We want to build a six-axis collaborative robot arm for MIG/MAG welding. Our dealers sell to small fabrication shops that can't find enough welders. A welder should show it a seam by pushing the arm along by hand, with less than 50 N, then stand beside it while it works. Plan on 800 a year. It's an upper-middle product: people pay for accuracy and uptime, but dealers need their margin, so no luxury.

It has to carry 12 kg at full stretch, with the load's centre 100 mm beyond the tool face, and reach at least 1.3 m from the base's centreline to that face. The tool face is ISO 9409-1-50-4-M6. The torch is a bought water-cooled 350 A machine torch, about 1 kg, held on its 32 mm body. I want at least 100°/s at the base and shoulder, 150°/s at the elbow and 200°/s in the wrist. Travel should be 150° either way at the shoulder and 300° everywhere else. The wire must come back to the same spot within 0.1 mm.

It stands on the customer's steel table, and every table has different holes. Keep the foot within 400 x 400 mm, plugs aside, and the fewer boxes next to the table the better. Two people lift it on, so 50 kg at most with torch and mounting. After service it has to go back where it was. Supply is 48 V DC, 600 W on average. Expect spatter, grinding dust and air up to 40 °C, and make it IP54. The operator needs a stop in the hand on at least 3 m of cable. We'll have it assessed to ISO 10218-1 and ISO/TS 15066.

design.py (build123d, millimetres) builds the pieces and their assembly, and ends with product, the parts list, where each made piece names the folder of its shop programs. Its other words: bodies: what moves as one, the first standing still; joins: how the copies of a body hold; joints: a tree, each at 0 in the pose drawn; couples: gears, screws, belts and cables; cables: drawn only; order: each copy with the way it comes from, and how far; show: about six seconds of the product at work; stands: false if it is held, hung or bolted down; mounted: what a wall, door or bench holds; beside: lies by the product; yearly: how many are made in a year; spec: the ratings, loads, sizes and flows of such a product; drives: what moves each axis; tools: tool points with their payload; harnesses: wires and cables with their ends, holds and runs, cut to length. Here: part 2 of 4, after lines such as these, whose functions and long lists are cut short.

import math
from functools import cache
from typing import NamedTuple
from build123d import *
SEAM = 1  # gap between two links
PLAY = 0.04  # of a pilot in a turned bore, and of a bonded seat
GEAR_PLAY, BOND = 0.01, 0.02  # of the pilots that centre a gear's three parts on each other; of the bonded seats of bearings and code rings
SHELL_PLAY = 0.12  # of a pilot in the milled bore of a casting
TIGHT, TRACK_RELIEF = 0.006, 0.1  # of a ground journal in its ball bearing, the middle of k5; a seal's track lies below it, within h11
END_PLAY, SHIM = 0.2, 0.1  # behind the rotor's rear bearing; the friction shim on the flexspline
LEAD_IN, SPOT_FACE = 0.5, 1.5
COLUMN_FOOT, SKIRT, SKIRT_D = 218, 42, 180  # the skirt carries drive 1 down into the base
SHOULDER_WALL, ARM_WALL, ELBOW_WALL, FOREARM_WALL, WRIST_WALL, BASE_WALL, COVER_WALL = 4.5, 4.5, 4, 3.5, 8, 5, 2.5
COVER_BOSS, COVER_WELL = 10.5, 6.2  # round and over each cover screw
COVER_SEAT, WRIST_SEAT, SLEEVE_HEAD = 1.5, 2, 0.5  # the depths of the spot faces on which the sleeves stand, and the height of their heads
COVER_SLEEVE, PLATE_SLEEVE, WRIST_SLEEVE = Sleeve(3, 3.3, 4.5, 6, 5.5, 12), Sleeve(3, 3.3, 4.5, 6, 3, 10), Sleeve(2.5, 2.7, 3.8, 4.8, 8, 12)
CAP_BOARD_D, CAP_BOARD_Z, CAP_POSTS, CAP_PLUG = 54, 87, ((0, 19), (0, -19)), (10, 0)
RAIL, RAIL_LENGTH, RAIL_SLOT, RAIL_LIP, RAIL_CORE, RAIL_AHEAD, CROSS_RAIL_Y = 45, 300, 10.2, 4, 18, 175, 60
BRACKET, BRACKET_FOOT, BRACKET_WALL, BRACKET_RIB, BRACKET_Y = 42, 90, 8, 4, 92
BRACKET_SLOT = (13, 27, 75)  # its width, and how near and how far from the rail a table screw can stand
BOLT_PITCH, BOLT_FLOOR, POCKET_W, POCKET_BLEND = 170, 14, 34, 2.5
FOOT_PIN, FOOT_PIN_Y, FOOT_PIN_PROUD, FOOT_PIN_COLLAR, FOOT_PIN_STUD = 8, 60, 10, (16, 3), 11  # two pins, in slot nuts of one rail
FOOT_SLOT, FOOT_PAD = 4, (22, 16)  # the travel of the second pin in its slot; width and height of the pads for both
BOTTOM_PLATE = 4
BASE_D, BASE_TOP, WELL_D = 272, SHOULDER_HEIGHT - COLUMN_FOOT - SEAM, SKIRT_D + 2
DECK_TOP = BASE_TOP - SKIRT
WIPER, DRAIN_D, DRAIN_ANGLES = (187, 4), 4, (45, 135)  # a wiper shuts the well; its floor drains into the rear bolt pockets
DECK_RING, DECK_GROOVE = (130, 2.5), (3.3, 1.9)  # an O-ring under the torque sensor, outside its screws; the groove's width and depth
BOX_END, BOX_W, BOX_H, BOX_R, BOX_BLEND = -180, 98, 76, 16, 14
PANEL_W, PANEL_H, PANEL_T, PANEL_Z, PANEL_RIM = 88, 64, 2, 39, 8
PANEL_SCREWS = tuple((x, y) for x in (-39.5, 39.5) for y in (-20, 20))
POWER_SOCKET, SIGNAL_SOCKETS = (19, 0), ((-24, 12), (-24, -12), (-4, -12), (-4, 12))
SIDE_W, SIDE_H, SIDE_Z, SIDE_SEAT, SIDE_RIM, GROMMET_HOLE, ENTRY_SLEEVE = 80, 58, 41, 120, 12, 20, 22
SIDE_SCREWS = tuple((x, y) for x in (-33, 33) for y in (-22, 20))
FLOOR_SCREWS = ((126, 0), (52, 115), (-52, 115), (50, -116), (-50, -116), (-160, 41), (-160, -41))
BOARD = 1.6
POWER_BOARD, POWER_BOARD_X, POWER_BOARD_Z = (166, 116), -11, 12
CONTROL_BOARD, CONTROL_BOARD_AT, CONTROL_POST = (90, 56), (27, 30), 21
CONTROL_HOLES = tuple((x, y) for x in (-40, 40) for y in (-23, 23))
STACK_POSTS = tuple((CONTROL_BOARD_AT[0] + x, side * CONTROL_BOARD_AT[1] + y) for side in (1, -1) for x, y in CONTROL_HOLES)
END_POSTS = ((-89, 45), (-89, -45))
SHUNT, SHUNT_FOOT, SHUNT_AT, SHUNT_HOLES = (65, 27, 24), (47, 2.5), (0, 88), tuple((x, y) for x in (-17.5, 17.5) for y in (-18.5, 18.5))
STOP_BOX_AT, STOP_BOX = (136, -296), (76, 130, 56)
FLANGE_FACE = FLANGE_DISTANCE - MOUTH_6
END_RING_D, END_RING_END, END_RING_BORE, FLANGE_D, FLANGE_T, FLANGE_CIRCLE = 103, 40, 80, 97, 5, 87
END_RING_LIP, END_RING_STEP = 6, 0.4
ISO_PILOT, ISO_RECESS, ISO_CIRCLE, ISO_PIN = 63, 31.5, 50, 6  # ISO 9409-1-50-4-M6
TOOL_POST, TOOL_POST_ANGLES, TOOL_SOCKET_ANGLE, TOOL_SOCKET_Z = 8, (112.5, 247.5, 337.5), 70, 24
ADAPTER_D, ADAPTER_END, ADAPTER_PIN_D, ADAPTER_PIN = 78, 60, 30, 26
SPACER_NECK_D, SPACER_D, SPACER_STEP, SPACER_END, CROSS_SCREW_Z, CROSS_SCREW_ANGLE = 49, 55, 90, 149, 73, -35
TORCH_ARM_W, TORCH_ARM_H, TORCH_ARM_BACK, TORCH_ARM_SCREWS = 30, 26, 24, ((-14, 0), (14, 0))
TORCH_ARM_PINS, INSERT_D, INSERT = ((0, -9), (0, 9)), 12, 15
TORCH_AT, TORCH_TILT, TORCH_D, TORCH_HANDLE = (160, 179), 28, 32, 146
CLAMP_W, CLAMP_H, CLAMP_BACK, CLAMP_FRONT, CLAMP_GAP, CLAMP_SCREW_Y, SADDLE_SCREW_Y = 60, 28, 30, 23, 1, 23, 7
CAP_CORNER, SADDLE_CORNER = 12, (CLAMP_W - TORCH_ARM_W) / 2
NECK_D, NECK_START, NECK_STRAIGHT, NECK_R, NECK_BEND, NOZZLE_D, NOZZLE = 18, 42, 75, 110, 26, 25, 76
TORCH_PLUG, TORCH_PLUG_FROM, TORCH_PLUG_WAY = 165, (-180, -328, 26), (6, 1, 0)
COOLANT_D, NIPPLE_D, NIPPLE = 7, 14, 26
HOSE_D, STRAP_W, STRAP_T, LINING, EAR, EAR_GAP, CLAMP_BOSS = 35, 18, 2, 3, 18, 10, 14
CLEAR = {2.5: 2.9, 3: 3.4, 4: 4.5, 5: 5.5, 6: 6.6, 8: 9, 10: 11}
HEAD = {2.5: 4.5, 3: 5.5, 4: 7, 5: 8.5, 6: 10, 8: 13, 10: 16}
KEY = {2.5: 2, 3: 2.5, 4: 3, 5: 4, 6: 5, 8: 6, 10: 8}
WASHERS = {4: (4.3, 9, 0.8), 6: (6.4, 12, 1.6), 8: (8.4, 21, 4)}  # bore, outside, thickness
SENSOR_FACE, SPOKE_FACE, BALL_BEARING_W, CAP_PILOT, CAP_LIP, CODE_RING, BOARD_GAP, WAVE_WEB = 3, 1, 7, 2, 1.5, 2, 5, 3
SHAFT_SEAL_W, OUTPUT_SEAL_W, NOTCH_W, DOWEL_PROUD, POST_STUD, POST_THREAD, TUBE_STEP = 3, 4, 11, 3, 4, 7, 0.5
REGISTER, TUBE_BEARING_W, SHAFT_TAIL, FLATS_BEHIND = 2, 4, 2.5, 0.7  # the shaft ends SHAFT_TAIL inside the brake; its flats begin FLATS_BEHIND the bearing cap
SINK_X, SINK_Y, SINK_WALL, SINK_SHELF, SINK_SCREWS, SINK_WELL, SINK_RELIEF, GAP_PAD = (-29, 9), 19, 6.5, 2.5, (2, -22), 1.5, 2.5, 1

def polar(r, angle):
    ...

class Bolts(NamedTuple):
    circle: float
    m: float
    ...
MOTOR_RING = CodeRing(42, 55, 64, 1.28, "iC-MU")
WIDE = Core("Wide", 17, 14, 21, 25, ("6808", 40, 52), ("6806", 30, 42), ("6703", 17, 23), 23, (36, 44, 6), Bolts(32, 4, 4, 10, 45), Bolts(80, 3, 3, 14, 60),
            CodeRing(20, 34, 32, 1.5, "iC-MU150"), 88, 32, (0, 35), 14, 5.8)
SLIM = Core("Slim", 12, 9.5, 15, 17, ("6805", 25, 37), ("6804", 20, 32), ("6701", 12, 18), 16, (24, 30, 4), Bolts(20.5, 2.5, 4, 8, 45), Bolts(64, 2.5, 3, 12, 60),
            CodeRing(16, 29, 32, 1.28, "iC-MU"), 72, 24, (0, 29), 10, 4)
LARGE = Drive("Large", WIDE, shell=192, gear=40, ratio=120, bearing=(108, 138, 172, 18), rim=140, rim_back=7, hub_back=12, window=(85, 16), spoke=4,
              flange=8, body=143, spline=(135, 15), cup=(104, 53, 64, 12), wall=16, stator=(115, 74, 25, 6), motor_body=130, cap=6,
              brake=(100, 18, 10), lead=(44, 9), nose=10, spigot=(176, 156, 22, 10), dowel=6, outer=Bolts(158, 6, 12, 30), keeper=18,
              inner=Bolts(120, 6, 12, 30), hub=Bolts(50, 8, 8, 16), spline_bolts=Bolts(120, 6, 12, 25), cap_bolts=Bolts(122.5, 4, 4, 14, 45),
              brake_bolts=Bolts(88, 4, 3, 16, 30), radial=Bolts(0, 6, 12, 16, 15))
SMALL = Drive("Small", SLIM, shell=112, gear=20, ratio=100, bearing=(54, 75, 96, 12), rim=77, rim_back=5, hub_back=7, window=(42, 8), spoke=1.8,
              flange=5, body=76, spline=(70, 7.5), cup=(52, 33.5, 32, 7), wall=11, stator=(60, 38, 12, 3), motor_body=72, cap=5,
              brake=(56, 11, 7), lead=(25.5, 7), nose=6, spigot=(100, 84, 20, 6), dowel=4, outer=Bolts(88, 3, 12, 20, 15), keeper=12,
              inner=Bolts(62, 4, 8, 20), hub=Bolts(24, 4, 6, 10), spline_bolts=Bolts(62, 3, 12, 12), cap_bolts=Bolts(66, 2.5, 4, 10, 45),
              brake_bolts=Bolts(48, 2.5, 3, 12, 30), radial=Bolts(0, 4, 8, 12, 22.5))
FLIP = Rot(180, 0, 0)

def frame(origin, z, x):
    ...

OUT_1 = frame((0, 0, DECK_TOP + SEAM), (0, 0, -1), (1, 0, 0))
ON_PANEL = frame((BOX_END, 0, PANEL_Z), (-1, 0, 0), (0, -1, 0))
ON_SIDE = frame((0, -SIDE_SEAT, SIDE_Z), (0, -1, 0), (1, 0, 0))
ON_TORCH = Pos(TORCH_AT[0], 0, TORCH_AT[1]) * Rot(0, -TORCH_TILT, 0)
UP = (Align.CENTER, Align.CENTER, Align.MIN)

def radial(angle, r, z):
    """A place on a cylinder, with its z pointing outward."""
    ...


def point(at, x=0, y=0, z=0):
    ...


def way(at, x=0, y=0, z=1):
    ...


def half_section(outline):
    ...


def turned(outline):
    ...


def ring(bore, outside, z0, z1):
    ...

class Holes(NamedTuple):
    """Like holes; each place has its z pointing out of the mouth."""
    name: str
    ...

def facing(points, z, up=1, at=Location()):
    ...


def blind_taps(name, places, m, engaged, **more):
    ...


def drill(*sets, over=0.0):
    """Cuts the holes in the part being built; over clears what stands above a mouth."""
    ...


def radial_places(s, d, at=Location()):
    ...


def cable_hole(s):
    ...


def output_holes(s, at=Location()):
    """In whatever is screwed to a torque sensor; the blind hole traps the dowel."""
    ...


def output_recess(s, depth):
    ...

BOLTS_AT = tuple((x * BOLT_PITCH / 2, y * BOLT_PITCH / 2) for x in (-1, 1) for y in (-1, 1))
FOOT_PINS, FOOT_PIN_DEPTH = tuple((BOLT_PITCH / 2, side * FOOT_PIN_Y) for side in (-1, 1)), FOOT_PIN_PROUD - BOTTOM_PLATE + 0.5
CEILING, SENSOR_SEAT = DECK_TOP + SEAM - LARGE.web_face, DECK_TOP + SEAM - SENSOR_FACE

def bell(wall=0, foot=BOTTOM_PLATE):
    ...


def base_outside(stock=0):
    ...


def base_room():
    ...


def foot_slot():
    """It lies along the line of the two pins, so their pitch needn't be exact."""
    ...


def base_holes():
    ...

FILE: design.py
def make_base():
    with BuildPart() as part:
        add(base_outside())
        add(base_room(), mode=Mode.SUBTRACT)
        revolve(half_section([(0, DECK_TOP), (WELL_D, DECK_TOP), (WELL_D, BASE_TOP - WIPER[1]), (WIPER[0], BASE_TOP - WIPER[1]), (WIPER[0], BASE_TOP - LEAD_IN),
                              (WIPER[0] + 2 + 2 * LEAD_IN, BASE_TOP + 1), (0, BASE_TOP + 1)]), Axis.Z, mode=Mode.SUBTRACT)
        add(OUT_1 * output_recess(LARGE, LARGE.web_face + 1), mode=Mode.SUBTRACT)
        revolve(half_section(ring(DECK_RING[0], DECK_RING[0] + 2 * DECK_GROOVE[0], SENSOR_SEAT - DECK_GROOVE[1], SENSOR_SEAT)), Axis.Z, mode=Mode.SUBTRACT)
        extrude(Plane.XY.offset(BOTTOM_PLATE) * foot_slot(), FOOT_PIN_DEPTH, mode=Mode.SUBTRACT)
        with BuildSketch(Plane(ON_PANEL)):
            RectangleRounded(PANEL_W - 2 * PANEL_RIM, PANEL_H - 2 * PANEL_RIM, 6)
        extrude(amount=-10, mode=Mode.SUBTRACT)
        with BuildSketch(Plane(ON_SIDE)):
            RectangleRounded(SIDE_W + 1, SIDE_H + 1, 5.5)
        extrude(amount=20, mode=Mode.SUBTRACT)
        with BuildSketch(Plane(ON_SIDE)):
            RectangleRounded(SIDE_W - 2 * SIDE_RIM, SIDE_H - 2 * SIDE_RIM, 6)
        extrude(amount=-9, mode=Mode.SUBTRACT)
        drill(*output_holes(LARGE, OUT_1), *(h for sets in base_holes().values() for h in sets))
    return part.part


def side_plate_outside():
    with BuildPart() as part:
        with BuildSketch():
            RectangleRounded(SIDE_W, SIDE_H, 5)
        extrude(amount=20, taper=1)
        add(ON_SIDE.inverse() * bell(), mode=Mode.INTERSECT)
        with Locations((0, -3, 12)):
            Cone(16, 16.5, 8, align=UP, mode=Mode.SUBTRACT)
        with Locations(*facing(SIDE_SCREWS, PLATE_SLEEVE.length)):
            add(turned([*PLATE_SLEEVE.hole(4), (COVER_WELL, 0), (COVER_WELL + 0.5, 14), (0, 14)]), mode=Mode.SUBTRACT)
    return part.part


def side_plate_room():
    with BuildPart() as part:
        with BuildSketch():
            RectangleRounded(SIDE_W - 2 * COVER_WALL, SIDE_H - 2 * COVER_WALL, 3)
        extrude(amount=20, taper=1)
        add(ON_SIDE.inverse() * bell(COVER_WALL), mode=Mode.INTERSECT)
        with Locations((0, -3, 12 - COVER_WALL)):
            Cone(18, 19, 8, align=UP, mode=Mode.SUBTRACT)
        with BuildSketch():
            with Locations(*((x + math.copysign(4, x), y + math.copysign(4, y)) for x, y in SIDE_SCREWS)):
                RectangleRounded(18, 18, 5)
        extrude(amount=16, taper=-1, mode=Mode.SUBTRACT)
        with Locations((0, -3, 8)):
            Cone(GROMMET_HOLE / 2 + 0.1, GROMMET_HOLE / 2, 4, align=UP)
    return part.part


def make_side_plate():
    with BuildPart() as part:
        add(side_plate_outside())
        add(side_plate_room(), mode=Mode.SUBTRACT)
    return part.part


def bottom_plate_holes():
    return (Holes("plate screws", facing(FLOOR_SCREWS, 0, -1), "drill", CLEAR[4], BOTTOM_PLATE, sink=9.4),
            Holes("resistor screws", facing(SHUNT_HOLES, BOTTOM_PLATE, at=Pos(*SHUNT_AT)), "tap", 4, BOTTOM_PLATE),
            Holes("post threads", facing(STACK_POSTS + END_POSTS, BOTTOM_PLATE), "tap", 3, BOTTOM_PLATE))


def bottom_plate_blank():
    with BuildSketch() as sketch:
        Circle(BASE_D / 2 - 1)
        with Locations((BOX_END + 1, 0)):
            Rectangle(80, BOX_W - 2, align=(Align.MIN, Align.CENTER))
        with Locations(*BOLTS_AT):
            Circle(CLEAR[8] / 2, mode=Mode.SUBTRACT)
        with Locations(*FOOT_PINS):
            SlotCenterToCenter(FOOT_SLOT, FOOT_PIN_COLLAR[0] + 1, rotation=90, mode=Mode.SUBTRACT)
    return sketch.sketch


def make_bottom_plate():
    with BuildPart() as part:
        extrude(bottom_plate_blank(), BOTTOM_PLATE)
        drill(*bottom_plate_holes())
    return part.part


def make_connector_panel():
    with BuildPart() as part:
        with BuildSketch():
            RectangleRounded(PANEL_W, PANEL_H, 10)
            for spots, d in ((PANEL_SCREWS, CLEAR[3]), ((POWER_SOCKET,), 20.3), (SIGNAL_SOCKETS, 12.3)):
                with Locations(*spots):
                    Circle(d / 2, mode=Mode.SUBTRACT)
        extrude(amount=PANEL_T)
    return part.part


def rail_section():
    with BuildSketch() as sketch:
        RectangleRounded(RAIL, RAIL, 3)
        lip, floor = RAIL / 2 - RAIL_LIP, RAIL_CORE / 2
        half = [(floor, 4), (lip - 3.5, 10), (lip, 10), (lip, RAIL_SLOT / 2), (RAIL, RAIL_SLOT / 2)]
        with PolarLocations(0, 4):
            Polygon(*[(x, -y) for x, y in half], *half[::-1], align=None, mode=Mode.SUBTRACT)
        with GridLocations(33, 33, 2, 2):
            RectangleRounded(7.5, 7.5, 1.5, mode=Mode.SUBTRACT)
        Circle(3.375, mode=Mode.SUBTRACT)
    return sketch.sketch


def rail_holes():
    return Holes("tie screws", tuple(radial(0, RAIL / 2, RAIL_AHEAD + y) for y in (-CROSS_RAIL_Y, CROSS_RAIL_Y)), "drill", 8.5, RAIL, well=(14, (RAIL - RAIL_CORE) / 2))


def make_rail():
    with BuildPart() as part:
        extrude(rail_section(), RAIL_LENGTH)
        drill(rail_holes())
    return part.part


def cross_rail_holes():
    return Holes("end threads", (FLIP, Pos(0, 0, BOLT_PITCH - RAIL)), "tap", 8, 20, False)


def make_cross_rail():
    with BuildPart() as part:
        extrude(rail_section(), BOLT_PITCH - RAIL)
        drill(cross_rail_holes())
    return part.part


def make_table_bracket():
    """It slides along a rail, and its slot lies across the rail; two ribs stiffen the foot."""
    width, near, far = BRACKET_SLOT
    with BuildPart() as part:
        with BuildSketch(Plane.XZ):
            Polygon((0, 0), (BRACKET_FOOT, 0), (BRACKET_FOOT, BRACKET_WALL + 1), (BRACKET_WALL + 1, BRACKET), (0, BRACKET), align=None)
        extrude(amount=BRACKET / 2, both=True)
        with BuildSketch(Plane.XY.offset(BRACKET_WALL)):
            with Locations((BRACKET_WALL + BRACKET_FOOT / 2, 0)):
                RectangleRounded(BRACKET_FOOT, BRACKET - 2 * BRACKET_RIB, 6)
        extrude(amount=BRACKET, mode=Mode.SUBTRACT)
        with BuildSketch():
            with Locations(((near + far) / 2, 0)):
                SlotCenterToCenter(far - near, width)
        extrude(amount=BRACKET, mode=Mode.SUBTRACT)
        drill(Holes("rail screw", (radial(0, BRACKET_WALL, RAIL / 2),), "drill", CLEAR[8], BRACKET_WALL))
    return part.part


# ---------------------------------------------------------------- made pieces of a drive
def motor_housing_outline(s):
    """The rim round the roller bearing's register and the seat of the circular spline are bored in one chucking.
    A land between the front bearing and the shaft seal stops both, and touches only the bearing's outer ring."""
    front, rim = s.core.front, s.bearing_back + REGISTER
    return [(s.spline[0] + 1, s.bearing_back, LEAD_IN), (s.register, s.bearing_back), (s.register, rim, 0.3), (s.bearing[2], rim, 0.3), (s.bearing[2], s.ledge, LEAD_IN), (s.body, s.ledge),
            (s.body, s.wall_back, 1), (s.motor_body, s.wall_back), (s.motor_body, s.housing_back, LEAD_IN), (s.stator[0], s.housing_back, LEAD_IN),
            (s.stator[0], s.stack_front), (s.stator[0] - 2, s.stack_front), (s.stator[0] - 2, s.wall_back), (front[2] + BOND, s.wall_back, LEAD_IN),
            (front[2] + BOND, s.journal_end), (front[2] - 6, s.journal_end), (front[2] - 6, s.seal_back), (front[2] - 4, s.seal_back), (front[2] - 4, s.gear_back, 0.3),
            (s.spline[0], s.gear_back), (s.spline[0], s.gear_back + 5), (s.spline[0] + 1, s.gear_back + 6)]


def motor_housing_holes(s):
    return (Holes("shell screws", facing(s.outer.at, s.bearing_back), "drill", CLEAR[s.outer.m], s.flange),
            Holes("bearing screws", facing(s.keepers.at, s.bearing_back), "tap", s.outer.m, s.flange),
            blind_taps("spline screws", facing(s.spline_bolts.at, s.gear_back), s.spline_bolts.m, s.spline_bolts.length - s.spline[1]),
            blind_taps("cap screws", facing(s.cap_bolts.at, s.housing_back, -1), s.cap_bolts.m, s.cap_bolts.length - s.cap))


def turned_and_drilled(outline, holes):
    with BuildPart() as part:
        revolve(half_section(outline), Axis.Z)
        drill(*holes)
    return part.part


def make_motor_housing(s):
    return turned_and_drilled(motor_housing_outline(s), motor_housing_holes(s))


def bearing_cap_outline(s):
    seat, boss, pilot = s.core.rear[2], s.rear_bearing + BALL_BEARING_W, s.housing_back + CAP_PILOT
    return [(seat + PLAY, boss, 0.3), (seat + 4, boss), (seat + 5, pilot), (s.stator[0] - PLAY, pilot, LEAD_IN), (s.stator[0] - PLAY, s.housing_back),
            (s.motor_body, s.housing_back, 0.3), (s.motor_body, s.cap_back, 0.3), (seat - 4, s.cap_back), (seat - 4, s.rear_bearing - END_PLAY), (seat + PLAY, s.rear_bearing - END_PLAY)]


def bearing_cap_holes(s):
    def back(points):
        return facing(points, s.cap_back, -1)

    return (Holes("cap screws", back(s.cap_bolts.at), "drill", CLEAR[s.cap_bolts.m], s.cap),
            Holes("motor leads", back([(s.lead[0], 0)]), "drill", s.lead[1], s.cap + CAP_PILOT),
            Holes("brake screws", back(s.brake_bolts.at), "tap", s.brake_bolts.m, s.cap + CAP_PILOT),
            Holes("board posts", back(s.core.posts.at), "tap", s.core.posts.m, s.cap + CAP_PILOT),
            *[Holes("heat sink screws", back(s.sink_screws), "tap", 3, s.cap + CAP_PILOT * (s.sink_bore + 2 * SINK_WALL < s.stator[0]))] * (s.core is WIDE))


def make_bearing_cap(s):
    return turned_and_drilled(bearing_cap_outline(s), bearing_cap_holes(s))


def rotor_seat(s):
    return s.core.rear[1] + 4


def shaft_flats(s):
    """Across the flats that turn the brake's hub."""
    return s.core.rear[1] - 2


def shaft_tail(c):
    return c.rear[1] - 0.2


def rotor_shaft_outline(s, stock=0):
    c = s.core
    front, rear, shoulder, end = c.front[1], c.rear[1], s.rear_bearing + BALL_BEARING_W, s.brake_back + SHAFT_TAIL
    return [(c.tube_seal, s.shaft_front, 0.3), (c.seal_track + stock, s.shaft_front, 0.3 + stock / 2), (c.seal_track + stock, s.journal_end + 3 * stock),
            (front + TIGHT + stock, s.journal_end), (front + TIGHT + stock, s.wall_back), (front + 3.5, s.wall_back),
            (front + 3.5, s.stack_front), (rotor_seat(s) - PLAY, s.stack_front), (rotor_seat(s) - PLAY, shoulder, 0.3), (rear + TIGHT + stock, shoulder),
            (rear + TIGHT + stock, s.rear_bearing), (shaft_tail(c) + stock, s.rear_bearing - 3 * stock), (shaft_tail(c) + stock, end, LEAD_IN + stock / 2), (c.shaft_bore, end),
            (c.shaft_bore, s.shaft_front - SHAFT_SEAL_W), (c.tube_seal, s.shaft_front - SHAFT_SEAL_W)]


def rotor_shaft_holes(s):
    return (blind_taps("wave generator screws", facing(s.core.wave.at, s.shaft_front), s.core.wave.m, s.core.wave.length - WAVE_WEB),)


def make_rotor_shaft(s):
    with BuildPart() as part:
        revolve(half_section(rotor_shaft_outline(s)), Axis.Z)
        drill(*rotor_shaft_holes(s))
        with BuildSketch(Plane.XY.offset(s.cap_back - FLATS_BEHIND)):
            with GridLocations(0, shaft_flats(s) + 10, 1, 2):
                Rectangle(30, 10)
        extrude(amount=-30, mode=Mode.SUBTRACT)
    return part.part


def torque_sensor_outline(s, stock=0):
    """The stock lies on the fitting diameters, on both faces of the rim and on the flexspline's face."""
    front, back, hub = SENSOR_FACE + stock, -s.rim_back - stock, SHIM - s.hub_back - stock
    bore, seat, journal, pilot = s.bearing[0], s.core.tube - TUBE_STEP - stock, s.bearing[0] - GEAR_PLAY + stock, s.core.cup_pilot - GEAR_PLAY + stock
    return [(seat, SPOKE_FACE, 0.3 + stock / 2), (bore - 1, SPOKE_FACE), (bore - 1, front), (s.rim - SHELL_PLAY + stock, front, LEAD_IN + 1.5 * stock),
            (s.rim - SHELL_PLAY + stock, back, 0.3 + 1.5 * stock), (journal, back), (journal, hub, LEAD_IN + 1.5 * stock), (pilot, hub),
            (pilot, -s.hub_back - 3, 0.3 + stock / 2), (seat, -s.hub_back - 3, 0.1 + stock / 2)]


def torque_sensor_holes(s):
    return (Holes("output screws", facing(s.inner.at, SENSOR_FACE), "drill", CLEAR[s.inner.m], SENSOR_FACE + s.rim_back),
            Holes("dowel hole", facing(s.dowel_at, SENSOR_FACE), "ream", s.dowel, SENSOR_FACE + s.rim_back),
            Holes("hub screws", facing(s.hub.at, SPOKE_FACE), "drill", CLEAR[s.hub.m], SPOKE_FACE + s.hub_back, well=(HEAD[s.hub.m] + 0.5, SPOKE_FACE - s.hub_seat)))


def sensor_window(s):
    """The first of four. The spokes' necks between them strain by about 550 millionths at the rated torque."""
    half = math.degrees(math.asin((s.window[1] + s.spoke) / s.window[0]))
    with BuildSketch() as sketch:
        SlotArc(Edge.make_circle(s.window[0] / 2, start_angle=half, end_angle=90 - half), s.window[1])
    return sketch.sketch


def make_torque_sensor(s):
    with BuildPart() as part:
        revolve(half_section(torque_sensor_outline(s)), Axis.Z)
        drill(*torque_sensor_holes(s))
        with BuildSketch(Plane.XY.offset(SPOKE_FACE)):
            with PolarLocations(0, 4):
                add(sensor_window(s))
        extrude(amount=-SPOKE_FACE - s.hub_back, mode=Mode.SUBTRACT)
    return part.part


def output_flange_outline(s):
    outside, bore, length, _ = s.spigot
    return [(cable_hole(s), s.web_face, LEAD_IN), (bore, s.web_face), (bore, SEAM + length, LEAD_IN), (outside - SHELL_PLAY, SEAM + length, 1), (outside - SHELL_PLAY, SEAM, 0.3),
            (s.rim, SEAM, LEAD_IN), (s.rim, SENSOR_FACE), (cable_hole(s), SENSOR_FACE, LEAD_IN)]


def output_flange_threads(s):
    return Holes("radial screws", radial_places(s, s.spigot[0]), "tap", s.radial.m, (s.spigot[0] - s.spigot[1]) / 2 + 3, False)


def make_output_flange(s):
    with BuildPart() as part:
        revolve(half_section(output_flange_outline(s)), Axis.Z)
        drill(*output_holes(s), output_flange_threads(s))
    return part.part


def tube_end(s):
    return s.brake_back - 8


def cable_tube_outline(s, stock=-BOND):
    c = s.core
    journal, shoulder = c.tube - TUBE_STEP + stock, -s.hub_back - 3
    return [(c.tube_bore, SPOKE_FACE + 1.5, 0.2), (journal, SPOKE_FACE + 1.5, 0.3 + stock / 2), (journal, shoulder), (c.tube + stock, shoulder),
            (c.tube + stock, tube_end(s), LEAD_IN + stock / 2), (c.tube_bore, tube_end(s), 0.3)]


def make_cable_tube(s):
    return turned(cable_tube_outline(s))


def motor_hub_outline(c):
    """z = 0 is the back of the brake. Behind the shaft's end it holds the cable tube's rear bearing."""
    shaft, seat, bore, outside = shaft_tail(c) + BOND, c.tube_bearing[2] + BOND, MOTOR_RING.bore, MOTOR_RING.outside
    return [(shaft, 6, 0.3), (shaft + 3, 6), (shaft + 3, -0.5), (outside, -0.5), (outside, -3.5), (bore - BOND, -3.5), (bore - BOND, -4.5, 0.3),
            (bore - 3, -4.5), (bore - 3, -1.8), (seat, -1.8, 0.3), (seat, SHAFT_TAIL), (shaft, SHAFT_TAIL)]


def make_motor_hub(c):
    return turned(motor_hub_outline(c))


def joint_hub_outline(c):
    """Its nose stops on the inner ring of the tube's bearing."""
    seat, nose, (bore, outside) = c.tube, SHAFT_TAIL - TUBE_BEARING_W, c.joint_ring[:2]
    return [(seat, nose, 0.3), (c.tube + 2, nose), (c.tube + 2, -2.3), (outside, -2.3), (outside, -3.5), (bore - BOND, -3.5), (bore - BOND, -6.4, 0.3), (seat, -6.4)]


def make_joint_hub(c):
    return turned(joint_hub_outline(c))


def heat_sink_profile(s):
    with BuildSketch() as sketch:
        Circle(s.sink_bore / 2 + SINK_WALL)
        with Locations((SINK_X[0], SINK_Y)):
            Rectangle(SINK_X[1] - SINK_X[0], s.sink_bore, align=Align.MIN, mode=Mode.INTERSECT)
        fillet(sketch.vertices(), 1)
    return sketch.sketch


def heat_sink_holes(s):
    return Holes("screws", facing(s.sink_screws, s.sink_back, -1), "drill", CLEAR[3], s.cap_back - s.sink_back, well=(6, SINK_WELL))


def make_heat_sink(s):
    """A shelf under the bridge's transistors, on a wall that leads their heat past the brake into the bearing cap."""
    with BuildPart() as part:
        extrude(Plane.XY.offset(s.sink_back) * heat_sink_profile(s), s.cap_back - s.sink_back)
        with Locations((0, 0, s.sink_back + SINK_SHELF)):
            Cylinder(s.sink_bore / 2, s.cap_back - s.sink_back, align=UP, mode=Mode.SUBTRACT)
        drill(heat_sink_holes(s))
    return part.part


# ---------------------------------------------------------------- boards
def round_board(d, hole, posts, post_hole, notch=0, relief=0):
    """With a relief, the rim stands back between ears for the posts."""
    with BuildPart() as part:
        with BuildSketch() as sketch:
            Circle(d / 2 - relief)
            if relief:
                with Locations(*posts):
                    Circle(d / 2 - math.hypot(*posts[0]))
                fillet([v for v in sketch.vertices() if math.isclose(math.hypot(v.X, v.Y), d / 2 - relief)], 2)
            Circle(hole / 2, mode=Mode.SUBTRACT)
            with Locations(*posts):
                Circle(post_hole / 2, mode=Mode.SUBTRACT)
            if notch:
                with Locations((notch + 15, 0)):
                    RectangleRounded(30, NOTCH_W, 2, mode=Mode.SUBTRACT)
        extrude(amount=BOARD)
    return part.part


def make_drive_board(c):
    return round_board(c.board, c.grommet, c.posts.at, c.posts.m + 0.2, c.notch)


def make_encoder_board(c):
    return round_board(c.board, c.tube + 2, c.posts.at, c.posts.m + 0.2, max(c.notch, MOTOR_RING.outside / 2 + 2), SINK_RELIEF * (c is WIDE))


TOOL_POSTS = tuple(polar(SMALL.inner.circle / 2, angle) for angle in TOOL_POST_ANGLES)


def make_tool_board():
    return round_board(SLIM.board, SLIM.grommet, TOOL_POSTS, 3.2)


def make_cap_board():
    return round_board(CAP_BOARD_D, 10, CAP_POSTS, 3.2)


def square_board(size, holes):
    with BuildPart() as part:
        with BuildSketch():
            RectangleRounded(*size, 3)
            with Locations(*holes):
                Circle(1.6, mode=Mode.SUBTRACT)
        extrude(amount=BOARD)
    return part.part


def make_power_board():
    return square_board(POWER_BOARD, [(x - POWER_BOARD_X, y) for x, y in STACK_POSTS + END_POSTS])


def make_control_board():
    return square_board(CONTROL_BOARD, CONTROL_HOLES)


# ---------------------------------------------------------------- tool end
FLANGE_BOLTS = Bolts(FLANGE_CIRCLE, 4, 6, 12, 40)
ISO_BOLTS = Bolts(ISO_CIRCLE, 6, 4, 16, 45)
ON_TOOL_SOCKET = radial(TOOL_SOCKET_ANGLE, END_RING_D / 2, TOOL_SOCKET_Z)
FLANGE_BACK = END_RING_END - FLANGE_T


def end_ring_outline():
    s, lip = SMALL, END_RING_D - 2 * END_RING_STEP
    return [(cable_hole(s), s.web_face, LEAD_IN), (END_RING_BORE, s.web_face), (END_RING_BORE, FLANGE_BACK), (FLANGE_D, FLANGE_BACK), (FLANGE_D, END_RING_END, 0.3),
            (lip, END_RING_END, 1.5), (lip, END_RING_END - END_RING_LIP), (END_RING_D, END_RING_END - END_RING_LIP), (END_RING_D, SEAM, LEAD_IN),
            (s.rim, SEAM, LEAD_IN), (s.rim, SENSOR_FACE), (cable_hole(s), SENSOR_FACE, LEAD_IN)]


def end_ring_holes():
    return (*output_holes(SMALL), Holes("board posts", facing(TOOL_POSTS, SENSOR_FACE, -1), "tap", 3, SMALL.spigot[3]),
            blind_taps("flange screws", facing(FLANGE_BOLTS.at, FLANGE_BACK), 4, FLANGE_BOLTS.length - FLANGE_T + 0.2))


def tool_socket_hole():
    return Holes("tool socket", (ON_TOOL_SOCKET,), "tap", 8, (END_RING_D - END_RING_BORE) / 2 + 1, fine=1)


def make_end_ring():
    return turned_and_drilled(end_ring_outline(), (*end_ring_holes(), tool_socket_hole()))


def tool_flange_outline():
    return [(0, FLANGE_FACE - 6), (ISO_RECESS, FLANGE_FACE - 6), (ISO_RECESS, FLANGE_FACE, LEAD_IN), (ISO_PILOT - PLAY, FLANGE_FACE, LEAD_IN), (ISO_PILOT - PLAY, END_RING_END),
            (FLANGE_D - PLAY, END_RING_END), (FLANGE_D - PLAY, FLANGE_BACK, LEAD_IN), (0, FLANGE_BACK)]


def tool_flange_holes():
    return (Holes("tool screws", facing(ISO_BOLTS.at, FLANGE_FACE), "tap", 6, FLANGE_FACE - FLANGE_BACK),
            Holes("tool pin", facing([(ISO_CIRCLE / 2, 0)], FLANGE_FACE), "ream", ISO_PIN, 7, False),
            Holes("flange screws", facing(FLANGE_BOLTS.at, END_RING_END), "drill", CLEAR[4], FLANGE_T, sink=9))


def make_tool_flange():
    return turned_and_drilled(tool_flange_outline(), tool_flange_holes())


def adapter_outline():
    return [(0, ADAPTER_END + ADAPTER_PIN), (ADAPTER_PIN_D - 0.1, ADAPTER_END + ADAPTER_PIN, 1), (ADAPTER_PIN_D - 0.1, ADAPTER_END), (ADAPTER_D, ADAPTER_END, 1),
            (ADAPTER_D, FLANGE_FACE - 3, LEAD_IN), (ISO_PILOT, FLANGE_FACE - 3, LEAD_IN), (ISO_PILOT, FLANGE_FACE), (0, FLANGE_FACE)]


def adapter_holes():
    return (Holes("tool screws", facing(ISO_BOLTS.at, ADAPTER_END), "drill", CLEAR[6], ADAPTER_END - FLANGE_FACE, well=(11, 7)),
            Holes("tool pin", facing([(ISO_CIRCLE / 2, 0)], FLANGE_FACE, -1), "drill", ISO_PIN + 0.1, 7, False))


def cross_screw_places(d):
    return tuple(radial(CROSS_SCREW_ANGLE + turn, d / 2, CROSS_SCREW_Z) for turn in (0, 90, 180, 270))


def adapter_thread():
    return Holes("cross screws", cross_screw_places(ADAPTER_PIN_D)[:2], "tap", 6, ADAPTER_PIN_D)


def make_adapter():
    return turned_and_drilled(adapter_outline(), (*adapter_holes(), adapter_thread()))


def spacer_outline():
    floor = ADAPTER_END + ADAPTER_PIN + 1
    return [(0, SPACER_END), (SPACER_D, SPACER_END, 1.5), (SPACER_D, SPACER_STEP + 2), (SPACER_NECK_D, SPACER_STEP), (SPACER_NECK_D, ADAPTER_END, LEAD_IN),
            (ADAPTER_PIN_D, ADAPTER_END, 1), (ADAPTER_PIN_D, floor), (0, floor)]


def arm_pin_holes(up):
    return Holes("dowel holes", facing(TORCH_ARM_PINS, SPACER_END, up), "ream", 6, 10.5, False)


def spacer_holes():
    return blind_taps("inserts", facing(TORCH_ARM_SCREWS, SPACER_END), INSERT_D, INSERT), arm_pin_holes(1)


def spacer_cross_holes():
    return Holes("cross screws", cross_screw_places(SPACER_NECK_D), "drill", CLEAR[6], 11, sink=14.4)


def make_spacer():
    """Keeps the welding current out of the arm's bearings."""
    with BuildPart() as part:
        revolve(half_section(spacer_outline()), Axis.Z)
        drill(*spacer_holes(), spacer_cross_holes(), over=0.3)
    return part.part


ON_SADDLE = ON_TORCH * frame((-CLAMP_BACK, 0, 0), (1, 0, 0), (0, 1, 0))
SADDLE_SCREWS = ((-SADDLE_SCREW_Y, 0), (SADDLE_SCREW_Y, 0))
CLAMP_SCREWS = ((-CLAMP_SCREW_Y, 0), (CLAMP_SCREW_Y, 0))
SADDLE_WEB, CAP_WEB = 7, 12


def across_clamp(points, x):
    return facing(points, 0, at=frame((x, 0, 0), (1, 0, 0), (0, 1, 0)))


def torch_arm_profile():
    """The side view; its end lies against the clamp's saddle."""
    x, _, z = point(ON_SADDLE)
    ends = [(x - (level - z) * math.tan(math.radians(TORCH_TILT)), level) for level in (SPACER_END, SPACER_END + TORCH_ARM_H)]
    with BuildSketch() as sketch:
        Polygon((-TORCH_ARM_BACK, SPACER_END), *ends, (-TORCH_ARM_BACK, SPACER_END + TORCH_ARM_H), align=None)
        fillet(sketch.vertices(), 1)
    return sketch.sketch


def torch_arm_holes():
    return (Holes("arm screws", facing(TORCH_ARM_SCREWS, SPACER_END + TORCH_ARM_H), "drill", CLEAR[8], TORCH_ARM_H),
            blind_taps("saddle screws", facing(SADDLE_SCREWS, 0, at=ON_SADDLE), 5, 16 - SADDLE_WEB), arm_pin_holes(-1))


def make_torch_arm():
    with BuildPart() as part:
        extrude(Plane.XZ * torch_arm_profile(), TORCH_ARM_W / 2, both=True)
        drill(*torch_arm_holes(), over=0.3)
    return part.part

def clamp_profile(reach):
    """One half of the torch clamp, out to x = reach."""
    with BuildSketch() as sketch:
        near = math.copysign(CLAMP_GAP / 2, reach)
        with Locations(((near + reach) / 2, 0)):
            Rectangle(abs(reach - near), CLAMP_W)
        chamfer([v for v in sketch.vertices() if abs(v.X) > CLAMP_GAP], CAP_CORNER if reach > 0 else SADDLE_CORNER)
        Circle(TORCH_D / 2, mode=Mode.SUBTRACT)
    return sketch.sketch


def clamp_saddle_holes():
    return (Holes("saddle screws", across_clamp(SADDLE_SCREWS, -10), "drill", CLEAR[5], CLAMP_BACK - 10, well=(10, CLAMP_BACK - 10 - SADDLE_WEB)),
            blind_taps("clamp screws", across_clamp(CLAMP_SCREWS, -CLAMP_GAP / 2), 5, 25 - CAP_WEB))


def clamp_cap_holes():
    return (Holes("clamp screws", across_clamp(CLAMP_SCREWS, CLAMP_FRONT), "drill", CLEAR[5], CLAMP_FRONT, well=(9, CLAMP_FRONT - CAP_WEB)),)


def clamp_half(reach, holes):
    with BuildPart() as part:
        extrude(clamp_profile(reach), CLAMP_H / 2, both=True)
        drill(*holes)
    return part.part


def make_clamp_saddle():
    return clamp_half(-CLAMP_BACK, clamp_saddle_holes())


def make_clamp_cap():
    return clamp_half(CLAMP_FRONT, clamp_cap_holes())


# ---------------------------------------------------------------- bought pieces
def hexagon(across, z):
    with BuildSketch(Plane.XY.offset(z)) as sketch:
        RegularPolygon(across / 2, 6, major_radius=False)
    return sketch.sketch


def make_screw(m, length):
    with BuildPart() as part:
        revolve(half_section([(0, -length), (m, -length), (m, 0), (HEAD[m], 0), (HEAD[m], m, m / 10), (0, m)]), Axis.Z)
        extrude(hexagon(KEY[m], m), -0.55 * m, mode=Mode.SUBTRACT)
    return part.part


def make_flat_screw(m, length):
    with BuildPart() as part:
        revolve(half_section([(0, -length), (m, -length), (m, -0.62 * m), (2.24 * m, 0), (0, 0)]), Axis.Z)
        extrude(hexagon(KEY[m - 1], 0), -0.45 * m, mode=Mode.SUBTRACT)
    return part.part


def make_button_screw(m, length):
    with BuildPart() as part:
        revolve(half_section([(0, -length), (m, -length), (m, 0), (1.9 * m, 0), (1.9 * m, 0.1 * m), (1.5 * m, 0.38 * m), (0.9 * m, 0.55 * m), (0, 0.55 * m)]), Axis.Z)
        extrude(hexagon(0.65 * m, 0.55 * m), -0.35 * m, mode=Mode.SUBTRACT)
    return part.part


def make_tapping_screw():
    with BuildPart() as part:
        revolve(half_section([(0, -13), (0.6, -13), (2.9, -10.7), (2.9, 0), (5.6, 0), (5.6, 2.3, 0.8), (0, 2.3)]), Axis.Z)
        with Locations((0, 0, 2.3)):
            with PolarLocations(0, 2, angular_range=180):
                Box(3, 0.6, 2.6, mode=Mode.SUBTRACT)
    return part.part


def make_nut(m, across, height):
    with BuildPart() as part:
        extrude(hexagon(across, 0), height)
        Hole(m / 2)
    return part.part


def make_washer(m):
    return turned(ring(*WASHERS[m][:2], 0, WASHERS[m][2]))


def make_sleeve(s):
    return turned([(s.bore, -s.length), (s.outside, -s.length, 0.1), (s.outside, 0), (s.head, 0), (s.head, SLEEVE_HEAD), (s.bore, SLEEVE_HEAD)])


def make_insert():
    return turned(ring(8, INSERT_D, 0, -INSERT))


def make_slot_nut():
    with BuildPart() as part:
        with BuildSketch(Plane.XZ):
            half = [(6, -7), (9.7, -3.3), (9.7, 0), (4.9, 0), (4.9, 3.5)]
            Polygon(*half, *[(-x, z) for x, z in half[::-1]], align=None)
        extrude(amount=11, both=True)
        Hole(4)
    return part.part


def make_dowel(d, length):
    return turned([(0, 0), (d, 0, 0.4), (d, length, 0.4), (0, length)])


def make_locating_pin():
    (collar, height), d = FOOT_PIN_COLLAR, FOOT_PIN - 0.01
    with BuildPart() as part:
        revolve(half_section([(0, -FOOT_PIN_STUD), (8, -FOOT_PIN_STUD), (8, 0), (collar, 0), (collar, height, 0.3), (d, height), (d, FOOT_PIN_PROUD, 1), (0, FOOT_PIN_PROUD)]), Axis.Z)
        extrude(hexagon(4, FOOT_PIN_PROUD), -4, mode=Mode.SUBTRACT)
    return part.part


def make_rod(length):
    return turned([(0, 0), (8, 0, 0.6), (8, -length, 0.6), (0, -length)])


def make_post(m, length):
    """A hexagon standoff with a stud below and a thread above."""
    with BuildPart() as part:
        extrude(hexagon(m + 2, 0), length)
        revolve(half_section(ring(0, m, 0, -POST_STUD)), Axis.Z)
        revolve(half_section(ring(0, m, length, length - POST_THREAD)), Axis.Z, mode=Mode.SUBTRACT)
    return part.part


def make_board_spacer(m):
    return turned(ring(m + 0.2, m + 2, 0, BOARD_GAP))


def make_inner_ring(bearing, w=BALL_BEARING_W, race=3.8):
    return turned([(bearing[1], 0, 0.3), (bearing[1] + race, 0), (bearing[1] + race, w), (bearing[1], w, 0.3)])


def make_outer_ring(bearing, w=BALL_BEARING_W, race=3.8):
    """With its balls and seals."""
    d, inside, land = bearing[2], bearing[1] + race + 0.2, bearing[2] - race + 0.2
    return turned([(inside, 0.4), (land, 0.4), (land, 0), (d, 0, 0.3), (d, w, 0.3), (land, w), (land, w - 0.4), (inside, w - 0.4)])


def roller_track(s, d):
    middle, half = -s.rim_back - s.bearing[3] / 2, s.bearing[3] / 6
    return [(d, middle - half), (d + 2 * half, middle), (d, middle + half)]


def make_roller_inner(s):
    bore, track = s.bearing[0], s.bearing[1] - 2.1
    return turned_and_drilled([(bore, -s.rim_back, LEAD_IN), (bore, s.bearing_back + 0.5), (track, s.bearing_back + 0.5), *roller_track(s, track), (track, -s.rim_back)],
                              [roller_threads(s)])


def roller_threads(s):
    return Holes("output screws", facing(s.inner.at, -s.rim_back), "tap", s.inner.m, s.bearing[3] - 0.5)


def make_roller_outer(s):
    track, outside, face = s.bearing[1] - 2, s.bearing[2], -s.rim_back - 0.5
    register, step = s.register - GEAR_PLAY, s.bearing_back + REGISTER + 0.3
    return turned_and_drilled([(outside, face, LEAD_IN), (outside, step, 0.3), (register, step), (register, s.bearing_back, 0.3), (track, s.bearing_back), *roller_track(s, track), (track, face)],
                              [Holes("screws", facing(s.outer.at + s.keepers.at, face), "drill", CLEAR[s.outer.m], s.bearing[3], well=(HEAD[s.outer.m] + 0.5, face - s.outer_seat))])


def make_circular_spline(s):
    front = s.gear_back + s.spline[1]
    return turned_and_drilled([(s.cup[0] + 0.2, s.gear_back), (s.spline[0] - GEAR_PLAY, s.gear_back, LEAD_IN), (s.spline[0] - GEAR_PLAY, front, LEAD_IN), (s.cup[0] + 0.2, front, LEAD_IN)],
                              [Holes("screws", facing(s.spline_bolts.at, front), "drill", CLEAR[s.spline_bolts.m], s.spline[1])])


def flexspline_threads(s):
    return Holes("hub screws", facing(s.hub.at, -s.hub_back), "tap", s.hub.m, s.cup[3])


def cup_bore(s):
    return s.cup[0] - s.gear / 10


def make_flexspline(s):
    (outside, _, boss, thick), face, bore = s.cup, -s.hub_back, cup_bore(s)
    web, teeth = face - thick / 2, s.gear_back + s.spline[1]
    return turned_and_drilled([(s.core.cup_pilot, face, 0.3), (boss, face), (boss, web), (bore + 1.2, web, 0.6), (bore + 1.2, teeth + 2), (outside, teeth), (outside, s.gear_back + 0.8),
                               (bore, s.gear_back + 0.8), (bore, web - 0.7), (boss, web - 0.7), (boss, face - thick), (s.core.cup_pilot, face - thick)], [flexspline_threads(s)])


def make_friction_shim(s):
    face = SHIM - s.hub_back
    return turned_and_drilled(ring(s.core.cup_pilot, s.cup[2], -s.hub_back, face), [Holes("hub screws", facing(s.hub.at, face), "drill", CLEAR[s.hub.m], SHIM)])


def make_wave_generator(s):
    """The cam with its thin ball bearing."""
    back, front, outside, web = s.gear_back + 1, s.gear_back + s.spline[1] + 1, cup_bore(s) - 0.1, s.shaft_front + WAVE_WEB
    pilot, pocket, race = s.core.seal_track + GEAR_PLAY, outside * 0.66, [outside * 0.8, outside * 0.94]
    return turned_and_drilled([(s.core.shaft_bore, s.shaft_front), (pilot, s.shaft_front), (pilot, back, 0.3), (race[0], back), (race[0], back + 1),
                               (race[1], back + 1), (race[1], back), (outside, back, 0.3), (outside, front, 0.3), (race[1], front), (race[1], front - 1), (race[0], front - 1),
                               (race[0], front), (pocket, front), (pocket, web), (s.core.shaft_bore, web)],
                              [Holes("screws", facing(s.core.wave.at, web), "drill", CLEAR[s.core.wave.m], WAVE_WEB)])


def make_stator(s):
    outside, bore, _, ends = s.stator
    front, back = s.stack_front, s.stack_back
    return turned([(bore, front), (bore + 3, front), (bore + 3, front + ends, 1), (outside - 3, front + ends, 1), (outside - 3, front), (outside - PLAY, front, 0.3),
                   (outside - PLAY, back), (outside - 3, back), (outside - 3, back - ends, 1), (bore + 3, back - ends, 1), (bore + 3, back), (bore, back)])


def make_rotor(s):
    outside = s.stator[1] - 1
    with BuildPart() as part:
        revolve(half_section([(rotor_seat(s), s.stack_front, 0.3), *ring(rotor_seat(s), outside, s.stack_front, s.stack_back)[1:]]), Axis.Z)
        with Locations((0, 0, s.stack_back)):
            with PolarLocations(outside / 2, 16):
                Box(4, 1, s.stator[2], align=UP, mode=Mode.SUBTRACT)  # between the magnets
    return part.part


def brake_disc_d(s):
    return min(s.brake_bolts.circle - s.brake_bolts.m - 5, s.core.posts.circle - 12)


def make_brake(s):
    """The motor's leads lie in its slot; the small brake's slot has a floor, which leads them round the code ring."""
    bore, hub, room, front = s.core.rear[1] + 4, s.core.square[1] + 1, brake_disc_d(s) + 1, s.cap_back
    hub_back = front - FLATS_BEHIND - s.core.square[2] - 0.5
    with BuildPart() as part:
        revolve(half_section([(hub, front), (s.brake[0], front), (s.brake[0], s.brake_back, LEAD_IN), (bore, s.brake_back), (bore, hub_back), (hub, hub_back),
                              (hub, front - 4.2), (room, front - 4.2), (room, front - 1.5), (hub, front - 1.5)]), Axis.Z)
        drill(Holes("screws", facing(s.brake_bolts.at, s.brake_back, -1), "drill", CLEAR[s.brake_bolts.m], s.brake[1], well=(HEAD[s.brake_bolts.m] + 0.5, s.brake[1] - s.brake[2])),
              Holes("posts", facing(s.core.posts.at, s.brake_back, -1), "drill", 7, s.brake[1]))
        with BuildSketch(Plane.XY.offset(front)):
            with Locations((s.lead[0] + 10, 0)):
                SlotCenterToCenter(20, s.lead[1])
        extrude(amount=2 * (s is SMALL) - s.brake[1], mode=Mode.SUBTRACT)
    return part.part


def brake_square(c, play=0):
    with BuildSketch() as sketch:
        Circle((c.square[1] + play) / 2)
        Rectangle(c.square[0] + play, c.square[0] + play, mode=Mode.INTERSECT)
    return sketch.sketch


def make_brake_hub(s):
    """Hardened; bonded on the shaft's flats. The disc slides on its square, and bears 15 MPa there at 8 Nm."""
    with BuildPart() as part:
        with BuildSketch():
            add(brake_square(s.core))
            with BuildSketch(mode=Mode.SUBTRACT):
                Circle((shaft_tail(s.core) + PLAY) / 2)
                Rectangle(40, shaft_flats(s) + PLAY, mode=Mode.INTERSECT)
        extrude(amount=-s.core.square[2])
    return part.part


def make_brake_disc(s):
    with BuildPart() as part:
        with BuildSketch(Plane.XY.offset(s.cap_back - 1.6)):
            Circle(brake_disc_d(s) / 2)
            add(brake_square(s.core, 0.06), mode=Mode.SUBTRACT)
        extrude(amount=-2.5)
    return part.part


def make_code_ring(size):
    return turned([(size[0], -3.5, 0.2), *ring(*size[:2], -3.5, -3.5 - CODE_RING)[1:]])


def make_lip_seal(shaft, outside, width):
    """Its back is at z = 0; its open side, toward -z, faces the grease, and its lip presses the shaft."""
    k = min(1, (outside - shaft) / 8)
    lip, case = shaft + 3 * k, outside - 2.4 * k
    return turned([(shaft + k, 0), (outside, 0), (outside, -width, 0.3), (case, -width), (case, -1.2), (lip, -1.2), (lip - k, 0.4 - width), (shaft - 0.2, 0.6 - width)])


def make_wiper():
    """z = 0 is the base's rim; the lip looks outward and presses the shoulder's skirt."""
    outside, width = WIPER
    return turned([(WELL_D + 0.5, -width), (outside, -width, 0.3), (outside, -LEAD_IN), (WELL_D + 0.5, -LEAD_IN), (SKIRT_D - 0.8, 0), (SKIRT_D - 0.8, -0.6), (WELL_D + 0.5, -2)])


def make_o_ring(bore, cord):
    with BuildPart() as part:
        Torus((bore + cord) / 2, cord / 2)
    return part.part


def make_window_potting(s):
    """Soft; it shuts a window of the torque sensor on the gear's side, and keeps the grease from the gauges."""
    with BuildPart() as part:
        extrude(Plane.XY.offset(SHIM - s.hub_back) * sensor_window(s), s.hub_back / 2, dir=(0, 0, 1))
    return part.part


def make_gap_pad():
    """A fifth thicker than its gap."""
    with BuildPart() as part:
        with Locations((SINK_X[0], SINK_Y)):
            Box(SINK_X[1] - SINK_X[0], 14, 1.2 * GAP_PAD, align=Align.MIN)
    return part.part


def make_gauge_ring(s):
    """Two gauge bridges on the spokes' necks, each with a converter of its own, on a foil."""
    with BuildPart() as part:
        revolve(half_section(ring(s.window[0] - s.window[1] - 2, sum(s.window) + 2, SPOKE_FACE, SPOKE_FACE + 0.4)), Axis.Z)
        with Locations((s.window[0] / 2 - 1, 0, SPOKE_FACE)):
            Box(5, 7, 1.6, align=UP)
    return part.part


def make_grommet(hole, bore, wall):
    return turned([(bore, -1.2), (hole + 2.4, -1.2), (hole + 2.4, 0), (hole, 0), (hole, wall), (hole + 4, wall), (hole + 4, wall + 1.2, 0.6), (bore, wall + 1.2)])


def make_entry_grommet():
    """Its threaded body clamps the jacket; the sleeve keeps the cable from kinking."""
    return turned([(5.8, -8), (GROMMET_HOLE, -8), (GROMMET_HOLE, 0), (29, 0), (29, 4, 2), (13, 4), (13, 7, 1), (9.5, 7), (8.5, ENTRY_SLEEVE, LEAD_IN), (5.8, ENTRY_SLEEVE)])


def make_lead_bush(s):
    return turned([(s.lead[1] - 2, 0, 0.3), (s.lead[1] + 0.2, 0), (s.lead[1] + 0.2, s.cap + CAP_PILOT, LEAD_IN), (s.lead[1] - 2, s.cap + CAP_PILOT, 0.3)])


def make_tube_bush(s):
    """Only the end of its nose grips the wires."""
    c, face = s.core, SPOKE_FACE + 1.5
    tip = face + 2 + s.nose
    return turned([(c.bundle, tip), (c.tube_bore + 1, tip, 1), (c.tube_bore + 2, face + 2), (c.tube + 2, face + 2, LEAD_IN), (c.tube + 2, face), (c.tube_bore + 0.2, face),
                   (c.tube_bore + 0.2, face - 8, LEAD_IN), (c.tube_bore - 3, face - 8), (c.tube_bore - 3, tip - 6), (c.bundle, tip - 3)])


def make_panel_socket(thread, across, barrel, ahead, behind):
    with BuildPart() as part:
        extrude(hexagon(across, 0), 4)
        revolve(half_section([(0, -behind), (thread, -behind), (thread, 1), (barrel, 1), (barrel, ahead, LEAD_IN), (barrel - 3, ahead), (barrel - 3, 6), (0, 6)]), Axis.Z)
    return part.part


def make_power_plug():
    return turned([(0, 18), (23, 18), (23, 6), (27, 6, 1), (27, 22, 1), (24, 22), (24, 50, 1), (20, 50), (20, 62, 3), (0, 62)])


def make_shunt():
    with BuildPart() as part:
        Box(*SHUNT, align=UP)
        Box(SHUNT[0], *SHUNT_FOOT, align=UP)
        with Locations(*SHUNT_HOLES):
            Hole(CLEAR[4] / 2)
        with Locations((0, 0, SHUNT[2])):
            with GridLocations(0, 4.5, 1, 5):
                Box(SHUNT[0], 2, 5, mode=Mode.SUBTRACT)
    return part.part


def make_stop_box():
    with BuildPart() as part:
        with BuildSketch():
            RectangleRounded(*STOP_BOX[:2], 10)
        extrude(amount=STOP_BOX[2])
        fillet(part.edges().group_by(Axis.Z)[-1], 4)
        with BuildSketch(Plane.XY.offset(STOP_BOX[2] / 3)):
            RectangleRounded(STOP_BOX[0] + 2, STOP_BOX[1] + 2, 11)
            RectangleRounded(STOP_BOX[0] - 2, STOP_BOX[1] - 2, 9, mode=Mode.SUBTRACT)
        extrude(amount=0.8, mode=Mode.SUBTRACT)
        with Locations((0, 0, STOP_BOX[2])):
            with GridLocations(STOP_BOX[0] - 18, STOP_BOX[1] - 18, 2, 2):
                Hole(3, 4)
        with Locations((0, 44, STOP_BOX[2]), (0, 15, STOP_BOX[2])):
            add(turned([(0, 0), (28, 0), (28, 7, 1), (23, 7), (23, 4), (22, 4), (22, 9, 1), (0, 9)]))
        with BuildSketch(Plane.XZ.offset(STOP_BOX[1] / 2 - 2)):
            with Locations((0, 20)):
                Circle(19)
                Rectangle(38, 20, align=(Align.CENTER, Align.MAX))
        extrude(amount=4)
        ribs = [row for k in range(7) for row in ((18 - k, 10 + 5 * k), (18 - k, 13 + 5 * k), (9, 13 + 5 * k), (9, 15 + 5 * k))]
        add(frame((0, -STOP_BOX[1] / 2, 20), (0, -1, 0), (1, 0, 0)) * turned([(0, -2), (22, -2), (22, 10, 1), *ribs, (0, 45)]))
        add(frame((0, STOP_BOX[1] / 2, 35), (0, 1, 0), (1, 0, 0)) * turned([(0, -1), (22, -1), (22, 5, 1), (17, 5), (17, 1), (16, 1), (16, 3, 0.5), (0, 3)]))  # the shrouded key that frees the brakes
    return part.part


def make_stop_collar():
    return turned([(0, -2), (56, -2), (56, 0, 0.5), (0, 0)])


def make_stop_button():
    return turned([(0, 0), (26, 0), (26, 14), (38, 14, 1), (38, 28, 3), (0, 29)])


def make_torch_body():
    """With the fluted nut that holds the neck."""
    with BuildPart() as part:
        revolve(half_section([(0, -26), (TORCH_D + 3, -26), (TORCH_D + 3, -CLAMP_H / 2), (TORCH_D, -CLAMP_H / 2), (TORCH_D, 17), (TORCH_D + 4, 17, 1), (TORCH_D + 4, NECK_START, 2), (0, NECK_START)]), Axis.Z)
        with Locations((0, 0, 21)):
            with PolarLocations(TORCH_D / 2 + 3.5, 12, 15):
                Cylinder(2.5, NECK_START, align=UP, mode=Mode.SUBTRACT)
    return part.part


def make_torch_handle():
    with BuildPart() as part:
        with BuildSketch(Plane.XZ):
            with BuildLine():
                Spline((18, -26), (22, -55), (21, -95), (20, -122))
                Polyline((20, -122), (21.5, -123), (21.5, -137), (20.5, -137), (20.5, -138), (21.5, -138), (21.5, -TORCH_HANDLE), (0, -TORCH_HANDLE), (0, -26), (18, -26))
            make_face()
        revolve(axis=Axis.Z)
        with Locations((0, 0, -130)):
            with PolarLocations(21, 2, 90):
                Box(4, 9, 12)  # the catches of the collar
    return part.part


def make_torch_plug():
    """A ribbed union nut, and a housing of two halves that are screwed together."""
    with BuildPart() as part:
        revolve(half_section([(0, 0), (52, 0, 1), (52, 24, 1), (40, 24), (40, 30), (48, 30, 2), (44, 100, 1), (41, 100), (41, 104), (43, 104, 0.5), (41, TORCH_PLUG, 2), (0, TORCH_PLUG)]), Axis.Z)
        with PolarLocations(32, 8, 22.5):
            Cylinder(8, 24, align=UP, mode=Mode.SUBTRACT)
        with Locations(*(radial(0, 15, z) * Pos(0, y) for z in (40, 92) for y in (-11, 11))):
            Cylinder(3, 12, align=UP, mode=Mode.SUBTRACT)
        with Locations(*(radial(0, 18, z) for z in (118, 130, 142))):
            Box(5, 16, 6, align=UP, mode=Mode.SUBTRACT)
        with Locations(*(radial(angle, 18, 80) for angle in (50, 100))):
            Box(22, COOLANT_D + 3, 8, align=UP, mode=Mode.SUBTRACT)  # the coolant hoses leave here
    return part.part


def make_coolant_nipple():
    return turned([(0, 0), (9, 0), (9, 7), (NIPPLE_D, 7, 1), (NIPPLE_D, 13, 1), (5, 13), (5, 17), (4, 18), (4, 20), (5, 21), (5, NIPPLE, LEAD_IN), (0, NIPPLE)])


ON_NOZZLE = Pos(-NECK_R, 0, NECK_START + NECK_STRAIGHT) * Rot(0, -NECK_BEND, 0) * Pos(NECK_R, 0, 0)


def make_torch_neck():
    with BuildPart() as part:
        with BuildLine(Plane.XZ):
            straight = Line((0, NECK_START), (0, NECK_START + NECK_STRAIGHT))
            JernArc(straight @ 1, (0, 1), NECK_R, NECK_BEND)
        with BuildSketch(Plane.XY.offset(NECK_START)):
            Circle(NECK_D / 2)
            Circle(3, mode=Mode.SUBTRACT)
        sweep()
        revolve(half_section([(NECK_D - 2, NECK_START), (NECK_D + 2, NECK_START), (NECK_D + 2, NECK_START + 16, LEAD_IN), (NECK_D - 2, NECK_START + 16)]), Axis.Z)
    return part.part


def make_torch_tip():
    """Nozzle seat, gas diffuser and contact tip."""
    grooves = [row for z in (4, 8.5) for row in ((NOZZLE_D, z), (NOZZLE_D - 2, z), (NOZZLE_D - 2, z + 1.5), (NOZZLE_D, z + 1.5))]
    return turned([(6, 0), (NOZZLE_D, 0, 2), *grooves, (NOZZLE_D, 14, 1), (NOZZLE_D - 4, 14), (NOZZLE_D - 4, 34), (12, 38), (12, 52), (8, 52), (8, NOZZLE, 2), (1.4, NOZZLE), (1.4, 50), (6, 46)])


def make_gas_nozzle():
    return turned([(NOZZLE_D - 4, 14), (NOZZLE_D, 14, 0.5), (NOZZLE_D, 56), (NOZZLE_D - 6, NOZZLE), (NOZZLE_D - 9, NOZZLE), (NOZZLE_D - 4, 55)])


def ear_gap(pipe):
    """A hose clip closes fully, so that the hose can slide."""
    return 0 if pipe == HOSE_D else EAR_GAP


def strap_radius(pipe):
    return pipe / 2 + LINING + STRAP_T


def ear_screws(pipe):
    return tuple((side * (strap_radius(pipe) + EAR / 2), 0) for side in (1, -1))


def ear_threads(pipe):
    return Holes("ear screws", across_clamp(ear_screws(pipe), ear_gap(pipe) / 2 + STRAP_T + 3), "tap", 5, STRAP_T + 3)


def boss_thread(pipe):
    return Holes("rod", across_clamp([(0, 0)], strap_radius(pipe) + CLAMP_BOSS), "tap", 8, CLAMP_BOSS - 0.5)


def make_strap(pipe, boss):
    """Half a pipe clamp: one has the boss for the rod, the other nuts on its ears."""
    outside = strap_radius(pipe)
    with BuildPart() as part:
        with BuildSketch():
            Circle(outside)
            Rectangle(ear_gap(pipe) + 2 * STRAP_T, 2 * (outside + EAR - 2))
            Circle(outside - STRAP_T, mode=Mode.SUBTRACT)
            split(bisect_by=Plane.YZ.offset(ear_gap(pipe) / 2))
        extrude(amount=STRAP_W / 2, both=True)
        if boss:
            with BuildSketch(Plane.YZ.offset(outside - 1.6)):
                RegularPolygon(6.5, 6, major_radius=False)
            extrude(amount=CLAMP_BOSS + 1.6)
            drill(boss_thread(pipe), ear_threads(pipe)._replace(kind="drill", d=CLEAR[5]))
        else:
            with BuildSketch(Plane.YZ.offset(ear_gap(pipe) / 2 + STRAP_T)):
                with Locations(*ear_screws(pipe)):
                    Rectangle(9, 9)
            extrude(amount=3)
            drill(ear_threads(pipe))
    return part.part


def make_lining(pipe):
    back, lip, half = pipe + 2 * LINING, 2 * strap_radius(pipe) + 1, STRAP_W / 2
    with BuildPart() as part:
        revolve(half_section([(pipe - 0.6, -half - 3), (lip, -half - 3, 1), (lip, -half), (back, -half), (back, half), (lip, half), (lip, half + 3, 1), (pipe - 0.6, half + 3)]), Axis.Z)
        split(bisect_by=Plane.YZ.offset(ear_gap(pipe) / 2))
    return part.part


# ---------------------------------------------------------------- where each copy goes, and in which order
LINKS = ("base", "shoulder", "upper arm", "elbow", "forearm", "wrist", "tool")
PLACES, BODIES, JOINS, JOINTS, COUPLES, MOTORS = {}, {link: [] for link in LINKS}, [], [], [], []


def fit(piece, body, *places):
    """Gives a piece one more copy at each place, and returns the copies' names."""
    first = len(PLACES.setdefault(piece, [])) + 1
    PLACES[piece] += places
    names = [f"{piece}-{first + k}" for k in range(len(places))]
    BODIES.setdefault(body, []).extend(names)
    return names


def put(names, at=None, side=1, travel=40):
    """A step of assembly: the copies come along the z of at."""
    return {"put": names} if at is None else {"put": names, "from": way(at, z=side), "travel": travel}


def aside(name, steps, at, side=1, travel=40):
    return [{"group": name, "steps": steps}, put(["@" + name], at, side, travel)]


def join(first, second, how):
    JOINS.extend([name, second[0], how] for name in first)


def screws(m, length, body, places, kind="Screw", clear=15):
    return put(fit(f"{kind} M{m}x{length}", body, *places), places[0], travel=length + clear)


def bolt(bolts, body, at, z, side=1):
    return screws(bolts.m, bolts.length, body, facing(bolts.at, z, side, at))
